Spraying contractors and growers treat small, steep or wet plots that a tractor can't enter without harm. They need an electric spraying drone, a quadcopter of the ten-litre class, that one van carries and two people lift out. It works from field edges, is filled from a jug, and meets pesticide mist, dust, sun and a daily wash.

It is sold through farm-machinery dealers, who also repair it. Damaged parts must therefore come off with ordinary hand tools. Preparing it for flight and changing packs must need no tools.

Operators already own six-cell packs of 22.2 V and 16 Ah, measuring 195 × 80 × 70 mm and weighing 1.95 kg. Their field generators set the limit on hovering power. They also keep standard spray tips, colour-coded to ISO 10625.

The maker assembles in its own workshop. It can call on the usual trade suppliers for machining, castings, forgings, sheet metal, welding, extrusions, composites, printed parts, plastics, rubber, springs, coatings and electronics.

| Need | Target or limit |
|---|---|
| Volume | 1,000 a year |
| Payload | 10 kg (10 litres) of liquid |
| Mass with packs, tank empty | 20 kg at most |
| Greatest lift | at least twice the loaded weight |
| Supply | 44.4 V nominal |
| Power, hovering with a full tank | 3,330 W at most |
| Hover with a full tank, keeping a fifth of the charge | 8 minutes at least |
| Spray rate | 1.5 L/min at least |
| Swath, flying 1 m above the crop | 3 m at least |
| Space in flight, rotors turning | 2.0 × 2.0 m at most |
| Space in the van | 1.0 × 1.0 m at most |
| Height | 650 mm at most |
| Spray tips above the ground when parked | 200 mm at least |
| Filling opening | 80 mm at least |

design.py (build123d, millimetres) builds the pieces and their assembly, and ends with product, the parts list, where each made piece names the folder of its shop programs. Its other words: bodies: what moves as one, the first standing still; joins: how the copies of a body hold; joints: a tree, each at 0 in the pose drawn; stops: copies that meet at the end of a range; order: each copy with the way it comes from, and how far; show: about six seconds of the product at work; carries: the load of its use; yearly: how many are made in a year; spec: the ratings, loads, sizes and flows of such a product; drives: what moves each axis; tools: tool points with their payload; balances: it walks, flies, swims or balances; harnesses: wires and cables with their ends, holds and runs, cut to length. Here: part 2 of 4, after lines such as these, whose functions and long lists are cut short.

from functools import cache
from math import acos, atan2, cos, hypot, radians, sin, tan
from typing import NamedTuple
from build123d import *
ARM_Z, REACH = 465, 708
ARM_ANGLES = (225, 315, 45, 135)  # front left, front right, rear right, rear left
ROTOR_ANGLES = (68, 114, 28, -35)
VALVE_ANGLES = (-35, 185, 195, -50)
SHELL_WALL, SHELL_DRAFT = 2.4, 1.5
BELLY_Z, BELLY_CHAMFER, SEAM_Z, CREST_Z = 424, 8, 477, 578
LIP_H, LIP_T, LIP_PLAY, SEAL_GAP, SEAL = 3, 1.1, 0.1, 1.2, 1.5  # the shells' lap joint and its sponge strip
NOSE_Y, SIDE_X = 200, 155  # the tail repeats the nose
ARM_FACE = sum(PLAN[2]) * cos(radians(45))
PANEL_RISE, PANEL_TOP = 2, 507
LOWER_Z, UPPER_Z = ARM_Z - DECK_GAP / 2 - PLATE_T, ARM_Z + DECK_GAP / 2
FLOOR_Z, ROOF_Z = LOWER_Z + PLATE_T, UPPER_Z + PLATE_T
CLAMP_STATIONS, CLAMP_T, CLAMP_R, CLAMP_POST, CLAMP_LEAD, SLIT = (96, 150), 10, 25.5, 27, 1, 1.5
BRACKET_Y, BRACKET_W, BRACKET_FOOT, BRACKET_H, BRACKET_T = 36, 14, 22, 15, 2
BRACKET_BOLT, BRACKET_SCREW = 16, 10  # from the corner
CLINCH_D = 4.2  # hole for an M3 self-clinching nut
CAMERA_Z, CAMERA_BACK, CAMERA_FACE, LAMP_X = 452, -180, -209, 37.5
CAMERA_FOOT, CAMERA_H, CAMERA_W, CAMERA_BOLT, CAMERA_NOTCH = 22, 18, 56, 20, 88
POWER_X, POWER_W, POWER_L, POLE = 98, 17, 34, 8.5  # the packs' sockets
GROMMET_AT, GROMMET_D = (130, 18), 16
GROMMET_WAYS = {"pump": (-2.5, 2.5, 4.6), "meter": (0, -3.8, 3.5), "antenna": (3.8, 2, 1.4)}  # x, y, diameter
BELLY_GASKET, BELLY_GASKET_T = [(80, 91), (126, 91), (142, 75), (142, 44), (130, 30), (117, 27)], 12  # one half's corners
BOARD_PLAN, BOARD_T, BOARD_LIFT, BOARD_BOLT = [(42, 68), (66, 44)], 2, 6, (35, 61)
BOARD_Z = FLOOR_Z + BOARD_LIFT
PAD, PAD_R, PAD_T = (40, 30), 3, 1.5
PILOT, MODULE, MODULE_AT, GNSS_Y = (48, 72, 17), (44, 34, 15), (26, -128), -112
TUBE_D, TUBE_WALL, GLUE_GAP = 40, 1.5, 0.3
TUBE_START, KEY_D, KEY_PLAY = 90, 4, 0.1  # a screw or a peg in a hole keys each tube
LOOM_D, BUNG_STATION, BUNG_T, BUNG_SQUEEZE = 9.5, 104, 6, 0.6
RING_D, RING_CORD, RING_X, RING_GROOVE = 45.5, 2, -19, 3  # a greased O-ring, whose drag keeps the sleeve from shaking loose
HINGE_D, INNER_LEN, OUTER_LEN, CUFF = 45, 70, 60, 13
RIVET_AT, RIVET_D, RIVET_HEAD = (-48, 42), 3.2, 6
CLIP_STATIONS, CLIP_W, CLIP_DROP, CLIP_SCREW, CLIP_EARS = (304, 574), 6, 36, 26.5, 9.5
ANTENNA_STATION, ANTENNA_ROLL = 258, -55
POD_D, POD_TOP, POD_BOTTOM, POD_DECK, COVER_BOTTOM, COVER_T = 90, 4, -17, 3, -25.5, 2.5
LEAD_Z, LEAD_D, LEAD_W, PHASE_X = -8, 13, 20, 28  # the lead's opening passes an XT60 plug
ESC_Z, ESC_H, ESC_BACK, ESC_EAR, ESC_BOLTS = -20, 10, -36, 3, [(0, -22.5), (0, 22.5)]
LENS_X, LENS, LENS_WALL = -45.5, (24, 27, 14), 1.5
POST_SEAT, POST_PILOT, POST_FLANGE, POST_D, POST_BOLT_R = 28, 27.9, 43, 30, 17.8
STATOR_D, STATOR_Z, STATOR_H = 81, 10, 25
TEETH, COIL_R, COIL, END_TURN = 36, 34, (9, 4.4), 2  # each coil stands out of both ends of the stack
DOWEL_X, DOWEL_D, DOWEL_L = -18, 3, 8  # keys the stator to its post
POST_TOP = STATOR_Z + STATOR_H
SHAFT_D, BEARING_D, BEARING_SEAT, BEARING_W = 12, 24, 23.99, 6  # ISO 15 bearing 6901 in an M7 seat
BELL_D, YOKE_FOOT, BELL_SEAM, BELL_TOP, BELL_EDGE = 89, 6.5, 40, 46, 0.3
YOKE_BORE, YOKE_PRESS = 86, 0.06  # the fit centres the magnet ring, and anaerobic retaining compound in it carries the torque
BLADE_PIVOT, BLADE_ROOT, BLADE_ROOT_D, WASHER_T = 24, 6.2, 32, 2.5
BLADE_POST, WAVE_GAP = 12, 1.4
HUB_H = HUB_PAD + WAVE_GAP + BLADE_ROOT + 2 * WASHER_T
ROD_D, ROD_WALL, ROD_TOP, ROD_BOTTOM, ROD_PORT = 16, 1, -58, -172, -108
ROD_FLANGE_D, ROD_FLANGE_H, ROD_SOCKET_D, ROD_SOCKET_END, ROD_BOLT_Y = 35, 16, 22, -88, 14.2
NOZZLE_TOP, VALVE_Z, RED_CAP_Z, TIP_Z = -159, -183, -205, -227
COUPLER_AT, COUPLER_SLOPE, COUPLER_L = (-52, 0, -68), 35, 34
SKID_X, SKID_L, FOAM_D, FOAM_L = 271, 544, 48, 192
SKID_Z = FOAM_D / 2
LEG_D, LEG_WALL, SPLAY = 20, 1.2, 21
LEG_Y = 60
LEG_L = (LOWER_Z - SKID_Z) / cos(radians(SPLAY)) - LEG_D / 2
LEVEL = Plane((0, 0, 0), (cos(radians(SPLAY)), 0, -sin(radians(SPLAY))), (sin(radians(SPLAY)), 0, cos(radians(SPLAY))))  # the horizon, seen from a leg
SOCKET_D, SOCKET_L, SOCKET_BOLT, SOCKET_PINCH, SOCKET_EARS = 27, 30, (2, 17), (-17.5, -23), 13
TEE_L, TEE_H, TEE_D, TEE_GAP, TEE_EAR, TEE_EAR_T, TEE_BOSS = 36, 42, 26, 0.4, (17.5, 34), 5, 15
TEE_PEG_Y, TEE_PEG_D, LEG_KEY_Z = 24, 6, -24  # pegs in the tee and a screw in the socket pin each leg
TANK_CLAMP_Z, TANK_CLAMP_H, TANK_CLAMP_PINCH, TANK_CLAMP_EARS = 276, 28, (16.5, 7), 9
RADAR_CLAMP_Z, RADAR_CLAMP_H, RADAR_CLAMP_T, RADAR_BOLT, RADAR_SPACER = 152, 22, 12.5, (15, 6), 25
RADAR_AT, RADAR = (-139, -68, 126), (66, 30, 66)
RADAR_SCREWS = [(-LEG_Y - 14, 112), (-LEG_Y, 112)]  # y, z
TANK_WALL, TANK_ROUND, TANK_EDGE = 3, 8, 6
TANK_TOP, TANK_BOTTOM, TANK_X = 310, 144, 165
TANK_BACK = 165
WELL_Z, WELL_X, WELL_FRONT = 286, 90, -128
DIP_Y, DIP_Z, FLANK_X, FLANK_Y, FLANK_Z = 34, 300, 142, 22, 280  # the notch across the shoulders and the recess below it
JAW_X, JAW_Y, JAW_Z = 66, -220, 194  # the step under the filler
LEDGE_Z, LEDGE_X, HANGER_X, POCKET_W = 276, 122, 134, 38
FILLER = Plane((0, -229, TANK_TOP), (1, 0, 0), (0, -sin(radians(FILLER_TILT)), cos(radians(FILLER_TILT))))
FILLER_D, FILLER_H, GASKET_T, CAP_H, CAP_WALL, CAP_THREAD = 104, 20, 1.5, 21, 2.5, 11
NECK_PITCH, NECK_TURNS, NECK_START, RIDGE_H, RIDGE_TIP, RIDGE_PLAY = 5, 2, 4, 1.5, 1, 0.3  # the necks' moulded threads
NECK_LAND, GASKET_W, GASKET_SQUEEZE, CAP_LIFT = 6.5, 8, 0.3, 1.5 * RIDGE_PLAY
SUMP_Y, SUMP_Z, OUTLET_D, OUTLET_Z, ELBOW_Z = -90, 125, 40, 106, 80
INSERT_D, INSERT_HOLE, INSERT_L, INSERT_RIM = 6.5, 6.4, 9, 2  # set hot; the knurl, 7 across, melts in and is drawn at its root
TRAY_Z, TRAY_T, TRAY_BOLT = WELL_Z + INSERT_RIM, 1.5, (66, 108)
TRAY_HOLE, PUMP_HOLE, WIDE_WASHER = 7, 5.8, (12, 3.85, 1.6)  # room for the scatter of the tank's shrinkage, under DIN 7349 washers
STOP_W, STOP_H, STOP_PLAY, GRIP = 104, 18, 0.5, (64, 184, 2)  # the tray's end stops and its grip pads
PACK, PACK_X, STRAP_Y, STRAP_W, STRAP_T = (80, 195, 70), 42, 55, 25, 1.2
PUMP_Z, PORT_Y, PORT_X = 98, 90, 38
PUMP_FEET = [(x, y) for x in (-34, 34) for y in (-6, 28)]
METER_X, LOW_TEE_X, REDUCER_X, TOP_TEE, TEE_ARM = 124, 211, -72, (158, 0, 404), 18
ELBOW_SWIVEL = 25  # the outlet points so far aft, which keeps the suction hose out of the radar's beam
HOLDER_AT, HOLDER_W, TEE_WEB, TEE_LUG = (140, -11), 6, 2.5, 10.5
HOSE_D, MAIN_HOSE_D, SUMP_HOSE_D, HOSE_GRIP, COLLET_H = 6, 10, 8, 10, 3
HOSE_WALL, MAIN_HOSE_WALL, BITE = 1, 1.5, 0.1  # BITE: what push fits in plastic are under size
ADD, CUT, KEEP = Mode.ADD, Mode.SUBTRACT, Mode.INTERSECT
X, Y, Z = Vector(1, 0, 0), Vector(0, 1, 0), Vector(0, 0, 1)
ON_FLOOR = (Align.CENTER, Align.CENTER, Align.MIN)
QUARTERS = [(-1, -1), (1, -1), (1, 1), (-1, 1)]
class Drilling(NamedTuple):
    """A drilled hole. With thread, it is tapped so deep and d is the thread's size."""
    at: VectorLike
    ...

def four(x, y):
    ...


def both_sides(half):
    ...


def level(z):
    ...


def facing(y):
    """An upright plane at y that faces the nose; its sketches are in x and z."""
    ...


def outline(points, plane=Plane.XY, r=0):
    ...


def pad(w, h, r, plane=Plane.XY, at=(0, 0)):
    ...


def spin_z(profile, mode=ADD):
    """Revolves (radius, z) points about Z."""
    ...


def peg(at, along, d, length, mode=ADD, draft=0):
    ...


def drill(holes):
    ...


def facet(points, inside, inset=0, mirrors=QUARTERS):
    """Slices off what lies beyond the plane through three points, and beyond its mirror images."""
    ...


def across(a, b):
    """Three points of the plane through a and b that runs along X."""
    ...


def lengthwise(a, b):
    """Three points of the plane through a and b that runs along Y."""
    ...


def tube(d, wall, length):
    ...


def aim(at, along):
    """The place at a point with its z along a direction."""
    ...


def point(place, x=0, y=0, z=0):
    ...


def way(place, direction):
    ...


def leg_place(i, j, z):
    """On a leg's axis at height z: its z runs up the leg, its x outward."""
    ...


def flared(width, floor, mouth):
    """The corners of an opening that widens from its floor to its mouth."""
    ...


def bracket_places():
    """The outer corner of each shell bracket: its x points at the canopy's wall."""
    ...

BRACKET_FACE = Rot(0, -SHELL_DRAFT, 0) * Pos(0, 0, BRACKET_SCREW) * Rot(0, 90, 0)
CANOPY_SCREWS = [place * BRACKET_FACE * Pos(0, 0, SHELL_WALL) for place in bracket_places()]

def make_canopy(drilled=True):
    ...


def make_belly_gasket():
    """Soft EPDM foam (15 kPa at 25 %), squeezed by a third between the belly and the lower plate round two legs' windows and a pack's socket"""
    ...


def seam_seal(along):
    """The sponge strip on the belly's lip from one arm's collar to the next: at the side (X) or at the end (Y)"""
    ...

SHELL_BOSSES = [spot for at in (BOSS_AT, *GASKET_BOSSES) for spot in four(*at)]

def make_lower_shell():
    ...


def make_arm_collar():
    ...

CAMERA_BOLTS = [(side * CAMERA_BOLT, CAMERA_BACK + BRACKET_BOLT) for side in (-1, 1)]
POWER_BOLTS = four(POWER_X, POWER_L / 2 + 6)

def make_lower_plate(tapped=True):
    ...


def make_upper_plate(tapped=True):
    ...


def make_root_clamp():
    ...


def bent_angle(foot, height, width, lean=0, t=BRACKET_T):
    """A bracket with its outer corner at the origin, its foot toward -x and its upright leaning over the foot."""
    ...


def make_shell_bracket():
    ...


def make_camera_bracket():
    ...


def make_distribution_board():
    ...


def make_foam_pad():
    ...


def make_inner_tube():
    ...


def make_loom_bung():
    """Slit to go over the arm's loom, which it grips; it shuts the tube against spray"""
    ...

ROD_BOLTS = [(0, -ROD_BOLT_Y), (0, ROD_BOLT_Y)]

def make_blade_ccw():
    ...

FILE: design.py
def make_blade_cw():
    with BuildPart() as part:
        mirror(make_blade_ccw(), Plane.XZ)
    return part.part


ROD_SEAT = Drilling((0, 0, ROD_SOCKET_END), Z, ROD_D + GLUE_GAP, ROD_TOP - ROD_SOCKET_END)


def make_rod_flange(drilled=True):
    top, step, r, s = COVER_BOTTOM, COVER_BOTTOM - ROD_FLANGE_H, ROD_FLANGE_D / 2, ROD_SOCKET_D / 2
    with BuildPart() as part:
        spin_z([(r + 0.5, top), (r, step + 0.4), (r - 0.4, step), (s + 0.2, step), (s - 0.3, ROD_SOCKET_END), (ROD_D / 2 - 0.1, ROD_SOCKET_END),
                (ROD_D / 2 - 0.6, step + 2.5), (r - 2.8, step + 2.5), (r - 2, top)])
        for x, y in ROD_BOLTS:
            peg((x, y, step + 2), Z, 6.4, ROD_FLANGE_H - 2, draft=1)
            peg((x, y, top), -Z, 3.6, ROD_FLANGE_H, CUT, 0.6)
        if drilled:
            drill([ROD_SEAT])
    return part.part


ROD_HOLES = [Drilling((-ROD_D / 2, 0, ROD_PORT - ROD_BOTTOM + dz), X, 9, 5) for dz in (-2.5, 2.5)]


def make_drop_rod():
    with BuildPart() as part:
        add(tube(ROD_D, ROD_WALL, ROD_TOP - ROD_BOTTOM))
        drill(ROD_HOLES)
    return part.part


# ================================================================ landing gear
SOCKET_HOLES = [*(Drilling(LEVEL.from_local_coords((SOCKET_BOLT[0], side * SOCKET_BOLT[1], 0)), -LEVEL.z_dir, 4, 12, 9.5) for side in (-1, 1)),
                Drilling((SOCKET_PINCH[0], SOCKET_EARS / 2, SOCKET_PINCH[1]), -Y, 3.4, SOCKET_EARS / 2),
                Drilling((SOCKET_PINCH[0], -SLIT / 2, SOCKET_PINCH[1]), -Y, 3, 8.5, 7), Drilling((SOCKET_D / 2, 0, LEG_KEY_Z), -X, 3, 6.5, 5)]


def leg_socket_section():
    with BuildSketch() as section:
        Circle(SOCKET_D / 2)
        RectangleRounded(15, 2 * SOCKET_BOLT[1] + 10, 4)
        with Locations((-12, 0)):
            RectangleRounded(21, SOCKET_EARS, 2)
        Circle(LEG_D / 2, mode=CUT)
    return section.sketch


def make_leg_socket():
    with BuildPart() as part:
        extrude(leg_socket_section(), SOCKET_L, both=True)
        split(bisect_by=LEVEL, keep=Keep.BOTTOM)
        with Locations((-16, 0, 0)):
            Box(16, SLIT, 2 * SOCKET_L, mode=CUT)
        drill(SOCKET_HOLES)
    return part.part


LEG_HOLES = [Drilling((LEG_D / 2, 0, LEG_KEY_Z), -X, 3 + 2 * KEY_PLAY, 4),
             Drilling((LEG_D / 2, 0, TEE_PEG_Y - LEG_L - LEG_D / 2), -X, TEE_PEG_D + KEY_PLAY, LEG_D + 1)]


def make_leg():
    with BuildPart() as part:
        with Locations((0, 0, -LEG_L)):
            add(tube(LEG_D, LEG_WALL, LEG_L + LEG_D))
        split(bisect_by=LEVEL, keep=Keep.BOTTOM)
        drill(LEG_HOLES)
    return part.part


SKID_TUBE_L = SKID_L - 24
SKID_HOLES = [Drilling((LEG_D / 2, 0, SKID_TUBE_L / 2 + y), -X, 3.4, LEG_D + 1) for y in (-LEG_Y, LEG_Y)]


def make_skid():
    with BuildPart() as part:
        add(tube(LEG_D, LEG_WALL, SKID_TUBE_L))
        drill(SKID_HOLES)
    return part.part


FOAM_WALL = (FOAM_D - LEG_D) / 2 + 0.25


def make_skid_sleeve():
    return tube(FOAM_D, FOAM_WALL, FOAM_L)


def tee_room():
    with BuildPart() as room:
        peg((0, 0, 0), Z, 3.4, TEE_BOSS)
        peg((-TEE_L / 2, 0, 0), X, LEG_D, TEE_L)
        peg((0, 0, 0), Y, LEG_D, TEE_H)
        extrude(pad(TEE_L, 2 * TEE_H, 0, level(TEE_GAP)), TEE_D, taper=1.5, mode=KEEP)
    return room.part


def make_tee_half():
    """The skid runs along x and the leg along y; two halves close on them."""
    with BuildPart() as part:
        peg((-TEE_L, 0, 0), X, TEE_D + 0.6, 2 * TEE_L)
        peg((0, 0, 0), Y, TEE_D, 2 * TEE_H)
        extrude(pad(TEE_L, 2 * TEE_H, 0, level(TEE_GAP)), TEE_D, taper=1.5, mode=KEEP)
        extrude(pad(2 * TEE_EAR[0] + 10, 11, 5, level(TEE_GAP), (0, TEE_EAR[1])), TEE_EAR_T, taper=2)
        peg((0, 0, LEG_D / 2), Z, 9, TEE_BOSS - LEG_D / 2, draft=3)
        add(tee_room(), mode=CUT)
        peg((0, TEE_PEG_Y, LEG_D / 2 + 0.2), -Z, TEE_PEG_D, 2 * LEG_WALL, draft=1)
        with Locations(TEE_EAR, (-TEE_EAR[0], TEE_EAR[1])):
            Hole(1.7)
    return part.part


LUG_TOP, LUG_T, LUG_DEPTH = LEDGE_Z - INSERT_RIM - TANK_CLAMP_Z, 4, 16
LUG_CHANNEL, LUG_ROOT, LUG_ROUND = 10.6, 13.5, 1.5
LUG_REACH = leg_place(1, 1, TANK_CLAMP_Z).position.X - HANGER_X
TANK_CLAMP_HOLES = [Drilling((0, 0, TANK_CLAMP_H / 2), -Z, LEG_D, TANK_CLAMP_H + 1),
                    Drilling(LEVEL.from_local_coords((-LUG_REACH, 0, LUG_TOP)), -LEVEL.z_dir, 4.5, LUG_T + 1),
                    *(Drilling((TANK_CLAMP_PINCH[0], TANK_CLAMP_EARS / 2, side * TANK_CLAMP_PINCH[1]), -Y, 3.4, TANK_CLAMP_EARS + 1) for side in (-1, 1))]


def lug_channel():
    """The hollow under the tank clamp's lug."""
    with BuildPart() as channel:
        extrude(outline(flared(LUG_CHANNEL, LUG_TOP - LUG_T, -TANK_CLAMP_H), Plane((0, 0, 0), Y, LEVEL.x_dir)), -80)
        split(bisect_by=Plane((-LUG_ROOT, 0, -TANK_CLAMP_H / 2), z_dir=(-1, 0, -0.015)))
        fillet(channel.faces().sort_by(Axis((0, 0, 0), LEVEL.z_dir))[-1].edges() + channel.faces().sort_by(Axis.X)[-1].edges().sort_by(Axis.Z)[1:3], LUG_ROUND)
    return channel.part


def tank_clamp_pin(up):
    """The bore and the slit, cored to the middle from below (1) or from above (-1)."""
    with BuildPart() as pin:
        peg((0, 0, -up * TANK_CLAMP_H / 2), Z * up, LEG_D - 0.3, TANK_CLAMP_H / 2, draft=0.6)
        extrude(outline(flared(SLIT, 0, -up * TANK_CLAMP_H / 2), Plane.YZ), 50)
    return pin.part


def make_tank_clamp(drilled=True):
    foot = level(-TANK_CLAMP_H / 2)
    with BuildPart() as part:
        extrude(pad(42, 17, 2, foot, (-26, 0)), 40, taper=0.6)
        split(bisect_by=LEVEL.offset(LUG_TOP), keep=Keep.BOTTOM)
        peg(foot.origin, Z, LEG_D + 6.4, TANK_CLAMP_H, draft=0.6)
        fillet([edge for edge in part.edges(Select.NEW) if edge.center().Z > 1 - TANK_CLAMP_H / 2], 2)
        split(bisect_by=LEVEL.offset(LUG_TOP - LUG_DEPTH))
        extrude(pad(14, TANK_CLAMP_EARS, 1.5, foot, (14, 0)), TANK_CLAMP_H, taper=0.6)
        fillet(part.edges(Select.NEW).sort_by(SortBy.LENGTH)[-2:], LUG_ROUND)
        add([lug_channel(), tank_clamp_pin(1), tank_clamp_pin(-1)], mode=CUT)
        if drilled:
            drill(TANK_CLAMP_HOLES)
    return part.part


RADAR_CLAMP_HOLES = [Drilling((RADAR_CLAMP_T, y, z), -X, 3.4, RADAR_CLAMP_T) for y, z in four(*RADAR_BOLT)]


def radar_clamp_section():
    with BuildSketch() as section:
        with Locations((RADAR_CLAMP_T / 2 + 1, 0)):
            RectangleRounded(RADAR_CLAMP_T - 2, 2 * RADAR_BOLT[0] + 9, 1.5)
        Circle(LEG_D / 2, mode=CUT)
    return section.sketch


def make_radar_clamp():
    with BuildPart() as part:
        extrude(radar_clamp_section(), RADAR_CLAMP_H / 2, both=True)
        drill(RADAR_CLAMP_HOLES)
    return part.part


RADAR_LEG = leg_place(-1, -1, RADAR_CLAMP_Z)
RADAR_SIDE, RADAR_BRACKET_W, RADAR_BRACKET_T = RADAR_AT[0] - RADAR[0] / 2, 40, 3
RADAR_SEAT = RADAR_LEG * Pos(-RADAR_CLAMP_T - RADAR_SPACER, 0, RADAR_BOLT[1])
RADAR_BRACKET_HOLES = [*(Drilling(point(RADAR_SEAT, 0, side * RADAR_BOLT[0]), way(RADAR_LEG, -X), 3, 8, 6.5) for side in (-1, 1)),
                       *(Drilling((RADAR_SIDE, y, z), -X, 3.4, 4) for y, z in RADAR_SCREWS)]


def radar_bracket_section():
    top, low, back = point(RADAR_SEAT, z=5), point(RADAR_SEAT, z=-5), RADAR_SIDE - RADAR_BRACKET_T
    foot = RADAR_SCREWS[0][1] - 7
    return outline([(top.X, top.Z), (low.X, low.Z), (back, low.Z - 6), (back, foot), (RADAR_SIDE, foot), (RADAR_SIDE, top.Z)], facing(-LEG_Y), 1)


def make_radar_bracket():
    with BuildPart() as part:
        extrude(radar_bracket_section(), RADAR_BRACKET_W / 2, both=True)
        drill(RADAR_BRACKET_HOLES)
    return part.part


# ================================================================ tank
INSERTS = [*(aim((x, y, LEDGE_Z), -Z) for x, y in four(HANGER_X, LEG_Y)), *(aim((x, y, WELL_Z), Z) for x, y in four(*TRAY_BOLT)),
           *(aim((x, y, TANK_BOTTOM), -Z) for x, y in PUMP_FEET)]
FILLER_MOUTH, OUTLET_MOUTH = FILLER.offset(FILLER_H).location, aim((0, SUMP_Y, OUTLET_Z), -Z)
NECKS = [(FILLER_MOUTH, FILLER_D, FILLER_H), (OUTLET_MOUTH, OUTLET_D, SUMP_Z - OUTLET_Z)]


def rounded_block(low, high, r, grow=0):
    with BuildPart() as block:
        with Locations((Vector(low) + Vector(high)) / 2):
            Box(*(abs(b - a) + 2 * grow for a, b in zip(low, high)))
        fillet(block.edges(), r + grow)
    return block.part


def clamp_pockets(grow=0):
    return [rounded_block((i * LEDGE_X, j * LEG_Y - POCKET_W / 2, TANK_BOTTOM), (i * 200, j * LEG_Y + POCKET_W / 2, LEDGE_Z), 4, grow) for i, j in QUARTERS]


def neck_thread(d, turns=range(1, NECK_TURNS + 1), play=0):
    """Turns of a neck's ridge, counted down from its mouth at z = 0; with play, the groove in its cap."""
    crest, depth = d / 2 + play, RIDGE_H + play + 0.3
    half = [(crest - depth, RIDGE_TIP / 2 + play + depth * tan(radians(30))), (crest, RIDGE_TIP / 2 + play)]
    with BuildPart() as turn:
        with BuildLine() as path:
            Helix(NECK_PITCH, NECK_PITCH, crest)
        sweep(outline(both_sides(half), Plane.XZ), path.line, is_frenet=True)
    return [Pos(0, 0, -NECK_START - n * NECK_PITCH) * turn.part for n in turns]


def cap_groove(mouth, d):
    """The gasket lifts a cap until its groove's flank bears on the ridge."""
    return [mouth * Pos(0, 0, CAP_LIFT) * turn for turn in neck_thread(d, range(1, NECK_TURNS + 3), RIDGE_PLAY)]


@cache
def tank_form(inset):
    """The closed tank, inset from its outer skin."""
    inside, sides, one, r = (0, 0, 240), QUARTERS[2:], QUARTERS[2:3], TANK_ROUND
    with BuildPart() as hull:
        with BuildSketch(level(TANK_BOTTOM + r)):
            half = [(50, -176), (113, -150), (TANK_X, -112), (TANK_X, 104), (118, TANK_BACK)]
            Polygon(*half, *((-x, y) for x, y in reversed(half)), align=None)
            offset(amount=-r, kind=Kind.INTERSECTION)
        extrude(amount=TANK_TOP - TANK_BOTTOM - 2 * r)
        facet(lengthwise((145, 0, TANK_TOP), (TANK_X, 0, 272)), inside, r, sides)
        facet(lengthwise((TANK_X, 0, 248), (68, 0, TANK_BOTTOM)), inside, r, sides)
        facet([(113, -150, 203), (50, -176, 203), (76, -126, TANK_BOTTOM)], inside, r, sides)
        facet(across((0, 45, TANK_BOTTOM), (0, TANK_BACK, 252)), inside, r, one)
        offset(amount=r - inset)
    with BuildPart() as snout:
        with BuildSketch(level(JAW_Z + r)):
            with Locations((0, FILLER.origin.Y + 60)):
                SlotCenterToCenter(120, 2 * (61 - r), rotation=90)
        extrude(amount=200)
        split(bisect_by=FILLER.offset(-r), keep=Keep.BOTTOM)
        facet(across((0, -168, 328), (0, -135, 292)), (0, -200, 250), r, one)
        facet(across((0, -288, 272), (0, -190, 188)), inside, r, one)
        offset(amount=r - inset)
    with BuildPart() as jaw:
        keel, top = TANK_BOTTOM + r + 1, WELL_Z - r - 4
        side = [(SUMP_Y, keel), (WELL_FRONT, keel), (JAW_Y + r, JAW_Z + r / 2), (JAW_Y + r, top), (SUMP_Y, top)]
        extrude(outline(side, Plane.YZ), JAW_X - r, both=True)
        offset(amount=r - inset)
    with BuildPart() as form:
        add([hull.part, snout.part, jaw.part])
        peg((0, SUMP_Y, TANK_BOTTOM + 4), -Z, 80 - 2.6 * inset, TANK_BOTTOM + 4 - SUMP_Z - inset, draft=40)
        # the shoulders' notch and recesses, the packs' well, pockets for the clamps and grooves for the legs
        add(rounded_block((-200, -DIP_Y, DIP_Z), (200, DIP_Y, 400), 3, inset), mode=CUT)
        fillet(form.edges(Select.NEW), TANK_EDGE - inset)
        add([rounded_block((i * FLANK_X, -FLANK_Y, FLANK_Z), (i * 200, FLANK_Y, 400), 4, inset) for i in (-1, 1)], mode=CUT)
        fillet(form.edges(Select.NEW), TANK_EDGE - inset)
        add(rounded_block((-WELL_X, WELL_FRONT, WELL_Z), (WELL_X, 250, 400), 4, inset), mode=CUT)
        fillet(form.edges(Select.NEW), TANK_EDGE - inset)
        add(clamp_pockets(inset), mode=CUT)
        fillet(form.edges(Select.NEW), TANK_EDGE - inset)
        for i, j in QUARTERS:
            leg = leg_place(i, j, LEDGE_Z - 15)
            peg(leg.position, way(leg, Z), LEG_D + 10 + 2 * inset, 80, CUT)
            fillet(form.edges(Select.NEW), TANK_WALL + 1.5 - inset)
        for place in INSERTS:
            with BuildPart(mode=Mode.PRIVATE) as boss:
                peg(point(place, z=1), way(place, -Z), INSERT_HOLE + 2 * inset, INSERT_L + 4 + inset)
                fillet(boss.edges().filter_by(GeomType.CIRCLE).sort_by_distance(place.position)[-1], 3 + inset)
            add(boss.part, mode=CUT)
        for mouth, d, height in NECKS:
            peg(point(mouth, z=-inset), way(mouth, -Z), d - 2 * (RIDGE_H + inset), height + 4)
            fillet(form.edges(Select.NEW), 0.5 + inset)
            if not inset:
                add([mouth * turn for turn in neck_thread(d)])
    return form.part


TANK_HOLES = [Drilling(mouth.position, way(mouth, -Z), d - 2 * NECK_LAND, TANK_WALL + 2) for mouth, d, _ in NECKS]


def make_tank():
    with BuildPart() as part:
        add(tank_form(0))
        add(tank_form(TANK_WALL), mode=CUT)
        for hole in TANK_HOLES:
            peg(*hole[:4], CUT)
    return part.part


VENT_X, VENT_D = 11, 8
CAP_BORE, CAP_RELIEF = FILLER_D - 2 * (RIDGE_H - RIDGE_PLAY) + 0.2, FILLER_D + 2 * RIDGE_PLAY + 0.2
CAP_SEAT = CAP_H - CAP_WALL - GASKET_T + GASKET_SQUEEZE  # where the neck's mouth lies
CAP_LEAD = (CAP_RELIEF - CAP_BORE) / 2  # both ends of the thread are chamfered to below its root


def make_filler_cap(threaded=True):
    """Its rim is z = 0."""
    r = FILLER_D / 2 + CAP_WALL + 0.4
    with BuildPart() as part:
        peg((0, 0, 0), Z, 2 * r, CAP_H, draft=1.5)
        fillet(part.edges().group_by(Axis.Z)[-1], 2.5)
        with PolarLocations(r - 1.6, 20, 9):
            peg((0, 0, 0), Z, 7, CAP_H - 4, draft=2)
        peg((0, 0, 0), Z, CAP_BORE, CAP_H - CAP_WALL, CUT, 0.5)
        peg((0, 0, 0), Z, CAP_RELIEF, 2 * CAP_LEAD, CUT, 45)
        if threaded:
            spin_z([(0, CAP_THREAD - CAP_LEAD), (CAP_BORE / 2 - CAP_LEAD, CAP_THREAD - CAP_LEAD), (CAP_RELIEF / 2, CAP_THREAD + CAP_LEAD),
                    (CAP_RELIEF / 2, CAP_H - CAP_WALL), (0, CAP_H - CAP_WALL)], CUT)
            for turn in cap_groove(Pos(0, 0, CAP_SEAT), FILLER_D):
                add(turn, mode=CUT)
        peg((VENT_X, 0, CAP_H), -Z, VENT_D, CAP_WALL, CUT)
    return part.part


def make_cap_gasket():
    return tube(FILLER_D, GASKET_W, GASKET_T)


def make_outlet_gasket():
    return tube(OUTLET_D, NECK_LAND, GASKET_T)


STOP_Y = PACK[1] / 2 + STOP_PLAY


def tray_floor():
    """What stays flat, up to the bends of the end stops."""
    with BuildSketch() as floor:
        RectangleRounded(2 * PACK_X + PACK[0], 2 * TRAY_BOLT[1] + 20, 10)
        with Locations(*four(*TRAY_BOLT)):
            Circle(TRAY_HOLE / 2, mode=CUT)
        for side in (-1, 1):
            with Locations((0, side * STRAP_Y)):
                RectangleRounded(2 * PACK_X - PACK[0], STRAP_W + 4, 1, mode=CUT)
            with Locations(*((side * PACK_X, y) for y in range(-70, 71, 20))):
                SlotOverall(56, 9, rotation=side * 20, mode=CUT)
            with Locations((0, side * (STOP_Y - TRAY_T + 20))):
                Rectangle(STOP_W, 40, mode=CUT)
        with Locations(*four(STOP_W / 2 + 1.5, STOP_Y + 15)):
            SlotOverall(40, 3, rotation=90, mode=CUT)
    return floor.sketch


def make_battery_tray():
    with BuildPart() as part:
        extrude(tray_floor(), TRAY_T)
        for angle in (-90, 90):
            add(Rot(0, 0, angle) * Pos(STOP_Y + TRAY_T, 0, 0) * bent_angle(3 * TRAY_T, STOP_H, STOP_W, t=TRAY_T))
    return part.part


def make_grip_pad():
    with BuildPart() as part:
        extrude(pad(*GRIP[:2], PAD_R), GRIP[2])
    return part.part


HOLDER_TOE = (TOP_TEE[0] - HOLDER_AT[0] - TEE_WEB / 2, TOP_TEE[2] - BELLY_Z - TEE_LUG)
HOLDER_HOLES = [Drilling((0, 0, 0), -Y, 2.3, 8), Drilling((*HOLDER_TOE, 0), -X, 2.3, 8)]


def tee_holder_section():
    x, y = HOLDER_TOE
    return outline([(-3.5, 0), (-3.5, -16), (x - 10, y - 3.5), (x, y - 3.5), (x, y + 3.5), (x - 6, y + 3.5), (3.5, -14), (3.5, 0)], r=0.8)


def make_tee_holder():
    """Its foot, y = 0, bears on the belly, and a hose tee's lug is screwed to its toe."""
    with BuildPart() as part:
        extrude(tee_holder_section(), HOLDER_W / 2, both=True)
        drill(HOLDER_HOLES)
    return part.part


METER_L = 56
PUMP_PIPE_L = METER_X - METER_L / 2 - PORT_X + 2 * HOSE_GRIP
METER_PIPE_L = LOW_TEE_X - TEE_ARM - METER_X - METER_L / 2 + 2 * HOSE_GRIP
SUMP_PIPE_L = -REDUCER_X - COUPLER_L / 2 - TEE_ARM + 2 * HOSE_GRIP


def make_pump_pipe():
    return tube(MAIN_HOSE_D, MAIN_HOSE_WALL, PUMP_PIPE_L)


def make_meter_pipe():
    return tube(MAIN_HOSE_D, MAIN_HOSE_WALL, METER_PIPE_L)


def make_sump_pipe():
    return tube(SUMP_HOSE_D, HOSE_WALL, SUMP_PIPE_L)


# ================================================================ standard parts
def key_socket(z, af, depth):
    with BuildSketch(level(z)) as socket:
        RegularPolygon(af / 2, 6, major_radius=False)
    extrude(socket.sketch, -depth, mode=CUT)


def shank(d, length):
    return [(0, -length), (0.38 * d, -length), (d / 2, 0.12 * d - length)]


@cache
def cap_screw(d, length):
    head, key = {3: (5.5, 2.5), 4: (7, 3), 6: (10, 5)}[d]
    with BuildPart() as part:
        spin_z([*shank(d, length), (d / 2, 0), (head / 2, 0), (head / 2, 0.9 * d), (0.45 * head, d), (0, d)])
        key_socket(d, key, 0.55 * d)
    return part.part


@cache
def button_screw(d, length):
    r, h = 0.95 * d, 0.55 * d
    with BuildPart() as part:
        spin_z([*shank(d, length), (d / 2, 0), (r, 0), (r, 0.15 * h), (0.9 * r, 0.4 * h), (0.45 * r, h), (0, h)])
        key_socket(h, 0.5 + d / 2, 0.6 * h)
    return part.part


def make_hinge_rivet():
    """As set, with its tail swollen inside the tube."""
    r, grip = RIVET_D / 2, (HINGE_D - TUBE_D) / 2 + TUBE_WALL - 0.2
    with BuildPart() as part:
        spin_z([(0.9, 0), (RIVET_HEAD / 2, 0), (r, r - RIVET_HEAD / 2), (r, -grip), (r + 0.6, -grip - 0.15), (r + 0.6, -grip - 1), (r, -grip - 2), (0.9, -grip - 2)])
    return part.part


def make_sleeve_ring():
    with BuildPart() as part:
        Torus((RING_D + RING_CORD) / 2, RING_CORD / 2)
    return part.part


def wave_spring(d, bore, t, gap):
    rise = gap - t + 0.2
    crests = [(d * (n - 2) / 4, rise * (n % 2) - 0.1) for n in range(5)]
    with BuildPart() as part:
        with BuildSketch(Plane.XZ):
            with BuildLine():
                low, high = (Spline(*((x, z + up) for x, z in crests), tangents=[(1, 0)] * 2) for up in (0, t))
                Line(low @ 0, high @ 0)
                Line(low @ 1, high @ 1)
            make_face()
        extrude(amount=d, both=True)
        add(Pos(0, 0, -1) * tube(d - 0.1, (d - 0.1 - bore) / 2, gap + 2), mode=KEEP)
    return part.part


def make_dowel():
    with BuildPart() as part:
        Cylinder(DOWEL_D / 2, DOWEL_L, align=ON_FLOOR)
        chamfer(part.edges().filter_by(GeomType.CIRCLE), 0.3)
    return part.part


def make_clinch_nut():
    with BuildPart() as part:
        spin_z([(1.5, -0.9), (CLINCH_D / 2, -0.9), (CLINCH_D / 2, 0), (3.15, 0), (3.15, 1.5), (1.5, 1.5)])
    return part.part


def make_antenna_nut():
    with BuildPart() as part:
        with BuildSketch():
            RegularPolygon(5, 6, major_radius=False)
            Circle(3, mode=CUT)
        extrude(amount=3)
    return part.part


def make_tapping_screw():
    with BuildPart() as part:
        spin_z([(0, -9.5), (0.3, -9.5), (1.45, -7.2), (1.45, 0), (2.75, 0), (2.75, 1.4), (1.8, 2.4), (0, 2.4)])
        with BuildSketch(level(2.4)):
            Rectangle(3, 0.7)
            Rectangle(0.7, 3)
        extrude(amount=-1.3, mode=CUT)
    return part.part


def make_lock_nut():
    with BuildPart() as part:
        with BuildSketch():
            RegularPolygon(2.75, 6, major_radius=False)
        extrude(amount=2.4)
        peg((0, 0, 2.4), Z, 5.2, 1.6, draft=14)
        Hole(1.5)
    return part.part


def make_tank_insert():
    with BuildPart() as part:
        peg((0, 0, 0), -Z, INSERT_D, INSERT_L)
        peg((0, 0, 0), Z, 11, INSERT_RIM)
        peg((0, 0, INSERT_RIM), -Z, 4, INSERT_L + 1, CUT)
    return part.part


def grommet(*ways):
    """Slit to each of its holes, which seal on their cables."""
    r, t = GROMMET_D / 2, SHELL_WALL
    with BuildPart() as part:
        spin_z([(0, -1.5), (r + 2, -1.5), (r + 2, 0), (r, 0), (r, t), (r + 2, t), (r + 2, t + 1.5), (0, t + 1.5)])
        for x, y, d in ways:
            peg((x, y, -1.5), Z, d, t + 3, CUT)
    return part.part


def make_pod_grommet():
    with BuildPart() as part:
        for z, lip, t in ((-1.5, 1.4, 1.5), (0, 0, 3), (3, 1.4, 1.5)):
            with BuildSketch(level(z)):
                SlotOverall(LEAD_W + 2 * lip, LEAD_D + 2 * lip)
                Circle(LOOM_D / 2, mode=CUT)
            extrude(amount=t)
    return part.part


def make_cable_tie():
    with BuildPart() as part:
        Cylinder(LEG_D / 2 + 1.2, 4)
        extrude(pad(5, 5, 1, level(-3), (LEG_D / 2 + 2.5, 0)), 6)
        extrude(outline([(13, -2), (124, 22), (124, 25), (13, 2)], Plane.XZ), 0.6, both=True)
        Hole(LEG_D / 2)
    return part.part

# ================================================================ bought units
def make_stator():
    """36 wound teeth on a carrier with six round holes"""
    with BuildPart() as part:
        with BuildSketch(level(STATOR_Z - END_TURN)):
            with PolarLocations(COIL_R, TEETH):
                Rectangle(*COIL)
        extrude(amount=STATOR_H + 2 * END_TURN)
        with BuildSketch(level(STATOR_Z)):
            Circle(30.5)
            with PolarLocations(21.5, 6, 30):
                Circle(4.5, mode=CUT)
            Circle(POST_D / 2 + 0.03, mode=CUT)
            with PolarLocations(STATOR_D / 2 - 1.1, TEETH):
                Rectangle(2, 5.6)
        extrude(amount=STATOR_H)
        peg((DOWEL_X, 0, STATOR_Z), Z, DOWEL_D + 0.05, DOWEL_L / 2 + 1, CUT)
    return part.part


def make_magnet_ring():
    with BuildPart() as part:
        with Locations((0, 0, YOKE_FOOT)):
            add(tube(BELL_D, (BELL_D - YOKE_BORE) / 2, BELL_SEAM - YOKE_FOOT))
        with BuildSketch(level(STATOR_Z)):
            with PolarLocations(STATOR_D / 2 + 1.7, 40):  # magnets
                Rectangle(2.4, 5.2)
        extrude(amount=STATOR_H)
    return part.part


def make_speed_controller():
    with BuildPart() as part:
        extrude(pad(68, 36, 6, level(ESC_Z), (ESC_BACK + 34, 0)), ESC_H)
        extrude(pad(24, 16, 2, level(ESC_Z), (LENS_X + 7, 0)), 1.6)
        peg((LENS_X, 0, ESC_Z), -Z, 7, 5)
        extrude(pad(9, 2 * ESC_BOLTS[1][1] + 9, 4, level(ESC_Z)), ESC_EAR)
        for x, y in ESC_BOLTS:
            peg((x, y, ESC_Z), Z, 3.4, ESC_EAR, CUT)
        extrude(pad(6, 16, 1, level(ESC_Z + ESC_H), (ESC_BACK + 5, 0)), 5)  # phase terminals
    return part.part


def make_nozzle_body():
    """With its anti-drip valve along x."""
    with BuildPart() as part:
        spin_z([(0, NOZZLE_TOP), (10.5, NOZZLE_TOP), (10.5, -167), (12, -167), (12, -169), (9.5, -169), (9.5, -197), (11.5, -197), (11.5, -201),
                (9.5, -201), (9.5, RED_CAP_Z), (8, RED_CAP_Z), (8, RED_CAP_Z - 9), (0, RED_CAP_Z - 9)])
        extrude(pad(9, 8, 1.5, level(NOZZLE_TOP), (12.5, 0)), -7)
        peg((-11, 0, VALVE_Z), X, 18, 22)
        peg((9, 0, VALVE_Z), X, 29, 18)
        for angle in range(30, 390, 60):
            peg((9, 14.5 * sin(radians(angle)), VALVE_Z + 14.5 * cos(radians(angle))), X, 3.5, 17)
        peg((27, 0, VALVE_Z), X, 19, 15, draft=8)
        peg((42, 0, VALVE_Z), -X, 5, 3, CUT)
        peg((0, 0, ROD_BOTTOM), Z, ROD_D, 20, CUT)
        peg((0, 0, ROD_BOTTOM), -Z, HOSE_D - BITE, HOSE_GRIP, CUT)
        peg((0, 0, ROD_BOTTOM), -Z, 4, 60, CUT)
        extrude(pad(12, 1, 0, level(NOZZLE_TOP), (12, 0)), -7.5, mode=CUT)
        peg(NOZZLE_SCREW.position, -Y, 3, 4, CUT)
        peg(NOZZLE_SCREW.position, -Y, 2.3, 10, CUT)
    return part.part


NOZZLE_SCREW = aim((13.5, 4, NOZZLE_TOP - 3.5), Y)


def make_nozzle_cap():
    top = RED_CAP_Z - 0.5
    with BuildPart() as part:
        spin_z([(8, top), (12.5, top), (13.5, top - 2), (13.5, top - 9), (11, top - 11), (10, TIP_Z + 2), (6, TIP_Z + 2), (6, RED_CAP_Z - 11), (8, RED_CAP_Z - 11)])
        for side in (-1, 1):
            extrude(outline([(side * r, z) for r, z in ((9, top), (17, top - 2), (17, top - 11), (9, TIP_Z + 3))], Plane.YZ), 2, both=True)
    return part.part


def make_spray_tip():
    with BuildPart() as part:
        spin_z([(2, RED_CAP_Z - 9), (7.5, RED_CAP_Z - 9), (7.5, RED_CAP_Z - 11), (5.9, RED_CAP_Z - 11), (5.9, TIP_Z + 1), (4, TIP_Z), (0.6, TIP_Z), (2, TIP_Z + 3)])
    return part.part


def push_in(ports, lugs=False):
    """A push-in fitting; each port is (direction, length, hose diameter)."""
    with BuildPart() as part:
        Box(*[min(d for _, _, d in ports) + 4.5] * 3)
        fillet(part.edges(), 2.5)
        for along, length, d in ports:
            peg((0, 0, 0), along, d + 2, 4)
            peg(along * 4, along, d + 6, length - 4)
        if lugs:
            extrude(pad(30, 12, 3, Plane.YZ, (0, 2 - TEE_LUG)), TEE_WEB / 2, both=True)
            for side in (-1, 1):
                peg((-TEE_WEB / 2, side * HOLDER_AT[1], -TEE_LUG), X, 3.2, TEE_WEB, CUT)
        for k, (along, length, d) in enumerate(ports):
            peg(along * length, -along, d - 2 - 0.1 * k, length + 2.5, CUT)
            peg(along * length, -along, d - BITE, HOSE_GRIP, CUT)
            peg(along * length, -along, d + 2, COLLET_H, CUT)
    return part.part


COUPLER_PORTS = [(-X, COUPLER_L / 2, HOSE_D), (X, COUPLER_L / 2, HOSE_D)]
REDUCER_PORTS = [(-X, COUPLER_L / 2, MAIN_HOSE_D), (X, COUPLER_L / 2, SUMP_HOSE_D)]
TOP_TEE_PORTS = [(-Y, TEE_ARM, HOSE_D), (Y, TEE_ARM, HOSE_D), (-Z, TEE_ARM, SUMP_HOSE_D)]
LOW_TEE_PORTS = [(-X, TEE_ARM, MAIN_HOSE_D), (Z, TEE_ARM, SUMP_HOSE_D), (-Z, TEE_ARM, SUMP_HOSE_D)]


@cache
def collet(d):
    with BuildPart() as part:
        spin_z([(d / 2, -COLLET_H), (d / 2 + 1, -COLLET_H), (d / 2 + 1, 1), (d / 2 + 3, 1), (d / 2 + 2.6, COLLET_H), (d / 2, COLLET_H)])
    return part.part


COUPLER = Pos(*COUPLER_AT) * Rot(0, COUPLER_SLOPE, 0)


def make_nozzle_hose():
    start = point(COUPLER, COUPLER_L / 2 - HOSE_GRIP)
    with BuildPart() as part:
        with BuildLine() as path:
            FilletPolyline(start, point(COUPLER, 40), (0, 0, ROD_PORT - 11), (0, 0, ROD_BOTTOM - HOSE_GRIP), radius=25)
        with BuildSketch(Plane(start, z_dir=way(COUPLER, X))):
            Circle(HOSE_D / 2)
            Circle(HOSE_D / 2 - HOSE_WALL, mode=CUT)
        sweep(path=path.line)
    return part.part


OUTLET_CAP_Z, OUTLET_SEAT = OUTLET_Z - 6, OUTLET_Z - GASKET_T + GASKET_SQUEEZE


def make_outlet_cap():
    bore, relief, runout = OUTLET_D / 2 - RIDGE_H + RIDGE_PLAY, OUTLET_D / 2 + RIDGE_PLAY + 0.1, OUTLET_Z + NECK_START + 2.3
    with BuildPart() as part:
        spin_z([(6, OUTLET_CAP_Z), (22, OUTLET_CAP_Z), (23, OUTLET_CAP_Z + 1), (23, SUMP_Z - 3), (bore, SUMP_Z - 3), (bore, runout), (relief, runout),
                (relief, OUTLET_SEAT), (12.5, OUTLET_SEAT), (12.5, OUTLET_Z), (9, OUTLET_Z), (9, OUTLET_Z + 5), (6, OUTLET_Z + 5)])
        for turn in cap_groove(Pos(0, -SUMP_Y, 0) * OUTLET_MOUTH, OUTLET_D):
            add(turn, mode=CUT)
        with PolarLocations(22.7, 16):
            peg((0, 0, OUTLET_CAP_Z + 2), Z, 2.4, 16)
    return part.part


def make_strainer():
    with BuildPart() as part:
        spin_z([(9, OUTLET_Z), (10.5, OUTLET_Z), (10.5, OUTLET_Z + 36), (0, OUTLET_Z + 36), (0, OUTLET_Z + 34.5), (9, OUTLET_Z + 34.5)])
        with Locations((0, 0, OUTLET_Z + 19)), PolarLocations(10, 10):  # mesh windows
            Box(4, 2.5, 26, mode=CUT)
    return part.part


def make_outlet_elbow():
    at = Vector(0, 0, ELBOW_Z)
    with BuildPart() as part:
        peg(at - Z * 7.5, Z, 15, OUTLET_CAP_Z - ELBOW_Z + 7.5)
        fillet(part.edges().sort_by(Axis.Z)[0], 4)
        peg(at, -X, SUMP_HOSE_D + 6, TEE_ARM)
        peg((0, 0, OUTLET_CAP_Z), Z, 12, 8)
        peg(at - Z * 3.5, Z, 7, 40, CUT)
        peg(at, -X, 6, TEE_ARM, CUT)
        peg(at - X * TEE_ARM, X, SUMP_HOSE_D - BITE, HOSE_GRIP, CUT)
    return part.part


def make_vent_plug():
    with BuildPart() as part:
        with BuildSketch():
            with Locations((-12, 0)):
                SlotOverall(56, 5)
            Circle(9)
            with Locations((-41, 0)):
                Circle(10)
                Circle(5.5, mode=CUT)
        extrude(amount=1.5)
        peg((0, 0, 0), Z, 12, 9)
        peg((0, 0, 0), -Z, VENT_D + 0.7, CAP_WALL)
        peg((0, 0, -CAP_WALL), -Z, VENT_D + 1.5, 3, draft=20)  # barb
        Hole(1)
    return part.part


PUMP_NOSE, PUMP_FOOT_Z = PORT_Y - 105, PUMP_Z + 26


def make_pump():
    nose = Vector(0, PUMP_NOSE, PUMP_Z)
    with BuildPart() as part:
        peg(nose, Y, 51, 60)
        fillet(part.edges().sort_by(Axis.Y)[0], 5)
        extrude(pad(54, 52, 9, facing(PORT_Y - 16), (0, PUMP_Z)), 32)
        extrude(pad(50, 48, 7, facing(PORT_Y + 16), (0, PUMP_Z)), 32)
        for x, z in four(18, 17):
            peg((x, PORT_Y + 16, PUMP_Z + z), Y, 7, 2)
        peg((0, PORT_Y + 16, PUMP_Z), Y, 17, 7, draft=8)  # the bypass valve's spring cap
        peg((-PORT_X, PORT_Y, PUMP_Z), X, 16, 2 * PORT_X)
        extrude(pad(80, 56, 6, level(PUMP_FOOT_Z), (0, PUMP_FEET[0][1] + 22)), 2)
        for x, y in PUMP_FEET:
            peg((x, y, PUMP_FOOT_Z), Z, 11, TANK_BOTTOM - INSERT_RIM - PUMP_FOOT_Z)
            peg((x, y, PUMP_FOOT_Z), Z, PUMP_HOLE, 30, CUT)
        for side in (-1, 1):
            peg((side * PORT_X, PORT_Y, PUMP_Z), X * -side, MAIN_HOSE_D - BITE, HOSE_GRIP, CUT)
        peg((-PORT_X, PORT_Y, PUMP_Z), X, 7, 2 * PORT_X, CUT)  # the valve head
        peg(nose + Y * 5, Y, 45, 42, CUT)
        peg(nose, Y, 8.06, 80, CUT)
        peg(nose + Y * 62, Y, 30, 12, CUT)
    return part.part


def make_pump_rotor():
    nose = Vector(0, PUMP_NOSE, PUMP_Z)
    with BuildPart() as part:
        peg(nose + Y, Y, 8, 79)
        peg(nose + Y * 5.1, Y, 43, 40)
        peg(nose + Y * 64 + Z * 2, Y, 22, 8)  # eccentric
    return part.part


def make_flow_meter():
    with BuildPart() as part:
        extrude(pad(34, 34, 8, level(-10)), 20)
        peg((0, 0, 10), Z, 28, 5)
        peg((0, 0, 15), Z, 8, 8)
        peg(-X * METER_L / 2, X, 15, METER_L)
        peg(-X * METER_L / 2, X, 7, METER_L, CUT)
        for side in (-1, 1):
            peg(X * side * METER_L / 2, X * -side, MAIN_HOSE_D - BITE, HOSE_GRIP, CUT)
    return part.part


RADAR_GLAND = Vector(RADAR_AT) + Vector(5, 0, RADAR[2] / 2 + 18)


def make_radar():
    with BuildPart() as part:
        extrude(pad(RADAR[0], RADAR[2], 6, facing(RADAR_AT[1]), RADAR_AT[::2]), RADAR[1] / 2, both=True)
        fillet(part.edges().group_by(Axis.Y)[0], 2)
        for x, z in four(RADAR[0] / 2, 17):  # mounting ears
            extrude(pad(12, 11, 4, facing(RADAR_AT[1] - 12.5), (RADAR_AT[0] + x, RADAR_AT[2] + z)), 2)
        peg(RADAR_GLAND - Z * 18, Z, 20, 6, draft=30)
        peg(RADAR_GLAND, -Z, 11, 14)
        peg(RADAR_GLAND - Vector(24, 0, 18), Z, 10, 5)
        for y, z in RADAR_SCREWS:
            peg((RADAR_SIDE, y, z), X, 3, 7, CUT)
    return part.part


def make_camera():
    half = [(42, 428), (54, CAMERA_Z - 2), (52, SEAM_Z - 2)]
    with BuildPart() as part:
        extrude(outline([*half, *((-x, z) for x, z in reversed(half))], facing(CAMERA_FACE), 3), CAMERA_FACE + NOSE_Y + PANEL_RISE + 0.2)
        extrude(pad(82, 32, 4, facing(CAMERA_BACK), (0, FLOOR_Z + 19)), CAMERA_BACK - CAMERA_FACE - 2)
        # this flange shuts the belly's notch
        top, (foot, sill) = flared(CAMERA_NOTCH - 0.8, FLOOR_Z + 0.2, SEAM_Z + LIP_H)[:2]
        flange = [(foot - 2.6, sill), (foot, FLOOR_Z + 3), top]
        extrude(outline([*flange, *((-x, z) for x, z in reversed(flange))], facing(SHELL_WALL - LIP_T + LIP_PLAY - NOSE_Y)), -SHELL_WALL)
        peg((0, CAMERA_FACE, CAMERA_Z), -Y, 17, 3, draft=25)
        peg((0, CAMERA_FACE, CAMERA_Z), -Y, 9, 3, CUT)
        for side in (-1, 1):
            extrude(outline([(side * x, CAMERA_Z + z) for x, z in ((23, -14), (40, -20), (51, -2), (49, 19), (23, 13))], facing(CAMERA_FACE), 2), -2, mode=CUT)
            peg((side * LAMP_X, CAMERA_FACE, CAMERA_Z), Y, 21, 5, CUT)
            peg((side * CAMERA_BOLT, CAMERA_BACK, FLOOR_Z + BRACKET_SCREW), -Y, 3, 7, CUT)
    return part.part


def make_camera_lamp():
    with BuildPart() as part:
        Cylinder(10.5, 4.5, align=ON_FLOOR)
        with PolarLocations(5, 4, 45):
            peg((0, 0, 4.5), -Z, 6.5, 2, CUT, 40)
    return part.part


def make_camera_lens():
    with BuildPart() as part:
        Cylinder(4.5, 2.6, align=ON_FLOOR)
        fillet(part.edges().sort_by(Axis.Z)[-1], 1.5)
    return part.part


def case(w, length, h, r=4):
    with BuildPart() as part:
        extrude(pad(w, length, r), h)
        chamfer(part.edges().group_by(Axis.Z)[-1], 1)
    return part.part


SOCKET_MOUTH, SOCKET_TOP, SOCKET_FLANGE, PLUG_L = BELLY_Z - 8, FLOOR_Z + 8, 5, 34
LATCH_Z, LATCH_BARB, POLE_KEY = SOCKET_MOUTH + 3, 0.7, 4


def plug_nose(grow=0):
    """Both corners at the minus pole are cut off, so that a pack can't be plugged in reversed"""
    x, y = (POWER_W - 3 + grow) / 2, (POWER_L - 3 + grow) / 2
    half = [(x, -y), (x, y - POLE_KEY), (x - POLE_KEY, y)]
    return outline([*half, *((-u, v) for u, v in reversed(half))], level(SOCKET_MOUTH), 2)


def make_power_socket():
    with BuildPart() as part:
        extrude(pad(POWER_W, POWER_L, 2, level(SOCKET_MOUTH)), SOCKET_TOP - SOCKET_MOUTH)
        extrude(pad(POWER_W + 2, POWER_L + 22, 4, level(FLOOR_Z)), SOCKET_FLANGE)
        extrude(plug_nose(), 12, mode=CUT)
        for side in (-1, 1):
            extrude(pad(9, 1.8, 0, level(LATCH_Z), (0, side * POWER_L / 2)), 3, mode=CUT)
        with Locations(*four(0, POWER_L / 2 + 6)[1:3]):
            Hole(1.7, 2 * SOCKET_TOP)
    return part.part


def make_power_plug():
    with BuildPart() as part:
        extrude(pad(POWER_W + 3, POWER_L, 4, level(SOCKET_MOUTH)), -PLUG_L)
        chamfer(part.edges().group_by(Axis.Z)[0], 2)
        extrude(plug_nose(BITE / 2), 11)
        latch = [(-1, -26), (2, -26), (2, 2.6), (0.5, 2.6), (-LATCH_BARB, 0.5), (-LATCH_BARB, 0), (0.5, 0), (0.5, -22), (-1, -22)]
        for side in (-1, 1):
            extrude(outline([(side * (POWER_L / 2 + y), LATCH_Z + z) for y, z in latch], Plane.YZ), 4, both=True)
    return part.part


def make_battery():
    with BuildPart() as part:
        extrude(pad(PACK[0], PACK[2], 5, Plane.XZ, (0, PACK[2] / 2)), PACK[1] / 2, both=True)
        fillet(part.edges().group_by(Axis.Y)[0] + part.edges().group_by(Axis.Y)[-1], 3)
        extrude(pad(52, 54, 14, facing(-PACK[1] / 2), (0, PACK[2] / 2)), -1, mode=CUT)
    return part.part


def make_strap(loop=False):
    w, h, mid = PACK[0], PACK[2] + GRIP[2] + TRAY_T, (PACK[2] - GRIP[2] - TRAY_T) / 2
    with BuildPart() as part:
        with BuildSketch(Plane.XZ):
            if loop:
                with Locations((0, PACK[2] - 4)):
                    Ellipse(w / 2 + STRAP_T / 2, 37)
                    Ellipse(w / 2 - STRAP_T / 2, 37 - STRAP_T, mode=CUT)
            with Locations((0, mid)):
                RectangleRounded(w + 2 * STRAP_T, h + 2 * STRAP_T, STRAP_T)
                Rectangle(w, h, mode=CUT)
        extrude(amount=STRAP_W / 2, both=True)
    return part.part


def make_antenna():
    with BuildPart() as part:
        with Locations((CLIP_W / 2 + 6.5, 0, 0)):
            peg((0, 0, 5), -Z, 13, 85)
            peg((0, 0, -80), -Z, 13, 76, draft=2.8)
        peg((CLIP_W / 2, 0, 0), X, 9.6, 6)
        peg((-8, 0, 0), X, 6, 16)
    return part.part


# ================================================================ places
ARMS = [Pos(0, 0, ARM_Z) * Rot(0, 0, a) for a in ARM_ANGLES]
PODS = [arm * Pos(REACH, 0, 0) for arm in ARMS]
ROTORS = [Pos(pod.position) * Rot(0, 0, a) for pod, a in zip(PODS, ROTOR_ANGLES)]
NOZZLES = [Pos(pod.position) * Rot(0, 0, a) for pod, a in zip(PODS, VALVE_ANGLES)]
PIVOTS = [[rotor * Rot(0, 0, a) * Pos(BLADE_PIVOT, 0, BELL_TOP + HUB_H - WASHER_T - BLADE_ROOT / 2) for a in (0, 180)] for rotor in ROTORS]
ROOT_CLAMPS = [arm * Pos(s, 0, 0) for arm in ARMS for s in CLAMP_STATIONS]
OUTWARD, FLIP, RING, ENDS = Rot(0, 90, 0), Rot(180, 0, 0), Plane.YZ.location, [Rot(0, 0, 180), Location()]
ANTENNA_CLIP = ARMS[2] * Pos(ANTENNA_STATION, 0, 0) * Rot(ANTENNA_ROLL, 0, 0) * RING
ANTENNA = Pos(point(ANTENNA_CLIP, y=-CLIP_DROP)) * Rot(0, 0, ARM_ANGLES[2])
CLIPS = [*(arm * Pos(s, 0, 0) * RING for arm in ARMS for s in CLIP_STATIONS), ANTENNA_CLIP]
LEGS = [leg_place(i, j, LOWER_Z) for i, j in QUARTERS]
HANGERS = [leg_place(i, j, TANK_CLAMP_Z) for i, j in QUARTERS]
TEES = [leg_place(i, j, SKID_Z) * RING for i, j in QUARTERS]
TEE_EARS = [tee * Pos(side * TEE_EAR[0], TEE_EAR[1], 0) for tee in TEES for side in (-1, 1)]
HANGER_EARS = [p * aim((TANK_CLAMP_PINCH[0], 0, side * TANK_CLAMP_PINCH[1]), Y * i * j) for p, (i, j) in zip(HANGERS, QUARTERS) for side in (-1, 1)]
RADAR_BOLTS = [RADAR_LEG * Pos(0, y, z) * OUTWARD for y, z in four(*RADAR_BOLT)]
TRAY_SEATS = [Pos(x, y, TRAY_Z + TRAY_T) for x, y in four(*TRAY_BOLT)]
PUMP_SEATS = [Pos(x, y, PUMP_FOOT_Z) * FLIP for x, y in PUMP_FEET]
PACKS = [Pos(side * PACK_X, 0, TRAY_Z + TRAY_T + GRIP[2]) for side in (-1, 1)]
STRAPS = [pack * Pos(0, y, 0) for pack in PACKS for y in (STRAP_Y, -STRAP_Y)]
PADS = [Pos(0, 0, BOARD_Z + BOARD_T), Pos(-MODULE_AT[0], MODULE_AT[1], FLOOR_Z), Pos(*MODULE_AT, FLOOR_Z), Pos(0, GNSS_Y, ROOF_Z)]
SUMP, LOW_TEE = Pos(0, SUMP_Y, 0), Pos(LOW_TEE_X, PORT_Y, PUMP_Z)
ELBOW = SUMP * Rot(0, 0, -ELBOW_SWIVEL)
REDUCER = ELBOW * Pos(REDUCER_X, 0, ELBOW_Z)
TOP_TEES = [Pos(side * TOP_TEE[0], *TOP_TEE[1:]) for side in (-1, 1)]
HOLDERS = [turn * Pos(*HOLDER_AT, BELLY_Z) for turn in ENDS]
CAP = FILLER.location * Pos(0, 0, FILLER_H - CAP_SEAT)
FITTINGS = [*((f"Hose coupler-{k + 1}", pod * COUPLER, COUPLER_PORTS) for k, pod in enumerate(PODS)),
            *((f"Arm tee-{k + 1}", place, TOP_TEE_PORTS) for k, place in enumerate(TOP_TEES)),
            ("Main tee-1", LOW_TEE, LOW_TEE_PORTS), ("Hose adapter-1", REDUCER, REDUCER_PORTS)]
MOUTHS = {d: [(name, place * aim(along * length, along)) for name, place, ports in FITTINGS for along, length, size in ports if size == d]
          for d in (HOSE_D, SUMP_HOSE_D, MAIN_HOSE_D)}
COLLETS = {HOSE_D: "Small collet", SUMP_HOSE_D: "Middle collet", MAIN_HOSE_D: "Large collet"}


def each(piece, places, *inner):
    """A copy at each place, or at each inner place of each."""
    return [place * step * piece for place in places for step in inner or [Location()]]


def lift(z):
    return Pos(0, 0, z)


if __name__ == "__main__":
    nut, tapping = make_lock_nut(), make_tapping_screw()
    bearings = lift(POD_TOP), lift(POST_TOP - BEARING_W)
    on_pad = lift(-BLADE_ROOT / 2 - WASHER_T - WAVE_GAP)
    assembly = Compound(children=[
        lift(LOWER_Z) * make_lower_plate(),  # Lower plate-1
        lift(UPPER_Z) * make_upper_plate(),  # Upper plate-1
        make_lower_shell(),  # Lower shell-1
        make_canopy(),  # Canopy-1
        *each(tapping, [Pos(x, y, FLOOR_Z) for x, y in SHELL_BOSSES]),  # Shell screw
        *each(make_shell_bracket(), bracket_places()),  # Shell bracket
        *each(button_screw(3, 5), bracket_places(), Pos(-BRACKET_BOLT, 0, BRACKET_T)),  # Bracket screw
        *each(make_clinch_nut(), bracket_places(), BRACKET_FACE * FLIP * lift(BRACKET_T)),  # Clinch nut
        *each(button_screw(3, 8), CANOPY_SCREWS),  # Canopy screw
        Pos(-GROMMET_AT[0], -GROMMET_AT[1], BELLY_Z) * grommet((0, 0, 3.9)),  # Grommet-1
        Pos(*GROMMET_AT, BELLY_Z) * grommet(*GROMMET_WAYS.values()),  # Triple grommet-1
        *each(make_belly_gasket(), ENDS, lift((BELLY_Z + SHELL_WALL + LOWER_Z - BELLY_GASKET_T) / 2)),  # Belly gasket
        *each(seam_seal(Axis.X), ENDS),  # Side seal
        *each(seam_seal(Axis.Y), ENDS),  # End seal
        *each(make_root_clamp(), ROOT_CLAMPS),  # Root clamp
        *each(button_screw(4, 10), ROOT_CLAMPS, *(Pos(0, y, LOWER_Z - ARM_Z) * FLIP for y in (-CLAMP_POST, CLAMP_POST))),  # Lower plate screw
        *each(cap_screw(4, 10), ROOT_CLAMPS, Pos(0, -CLAMP_POST, ROOF_Z - ARM_Z)),  # Upper plate screw
        *each(cap_screw(4, 40), ROOT_CLAMPS, Pos(0, CLAMP_POST, ROOF_Z - ARM_Z)),  # Root pinch screw
        *each(button_screw(KEY_D, 8), ROOT_CLAMPS[::2], lift(CLAMP_R)),  # Arm key screw
        lift(BOARD_Z) * make_distribution_board(),  # Distribution board-1
        *each(tube(6, 1.4, BOARD_LIFT), [Pos(x, y, FLOOR_Z) for x, y in four(*BOARD_BOLT)]),  # Board spacer
        *each(button_screw(3, 12), [Pos(x, y, BOARD_Z + BOARD_T) for x, y in four(*BOARD_BOLT)]),  # Board screw
        *each(make_foam_pad(), PADS),  # Foam pad
        PADS[0] * lift(PAD_T) * case(*PILOT),  # Flight controller-1
        PADS[1] * lift(PAD_T) * case(*MODULE),  # Power module-1
        PADS[2] * lift(PAD_T) * case(*MODULE),  # Receiver-1
        PADS[3] * lift(PAD_T) * case(56, 56, 14, 27),  # Satellite unit-1
        *each(make_power_socket(), [Pos(x, 0, 0) for x in (-POWER_X, POWER_X)]),  # Power socket
        *each(make_power_plug(), [Pos(x, 0, 0) for x in (-POWER_X, POWER_X)]),  # Power plug
        *each(button_screw(3, 8), [Pos(x, y, FLOOR_Z + SOCKET_FLANGE) for x, y in POWER_BOLTS]),  # Power socket screw
        make_camera(),  # Camera-1
        *each(make_camera_lamp(), [aim((x, CAMERA_FACE + 5, CAMERA_Z), -Y) for x in (-LAMP_X, LAMP_X)]),  # Camera lamp
        aim((0, CAMERA_FACE, CAMERA_Z), -Y) * make_camera_lens(),  # Camera lens-1
        Pos(0, CAMERA_BACK, FLOOR_Z) * Rot(0, 0, -90) * make_camera_bracket(),  # Camera bracket-1
        *each(button_screw(3, 8), [aim((x, CAMERA_BACK + BRACKET_T, FLOOR_Z + BRACKET_SCREW), Y) for x, _ in CAMERA_BOLTS]),  # Camera screw
        *each(button_screw(3, 5), [Pos(x, y, FLOOR_Z + BRACKET_T) for x, y in CAMERA_BOLTS]),  # Camera bracket screw
        *each(make_inner_tube(), ARMS, Pos(TUBE_START, 0, 0) * OUTWARD),  # Inner tube
        *each(make_loom_bung(), ARMS, Pos(BUNG_STATION, 0, 0) * OUTWARD),  # Loom bung
        *each(make_arm_collar(), ARMS, Pos(ARM_FACE, 0, 0) * OUTWARD),  # Arm collar
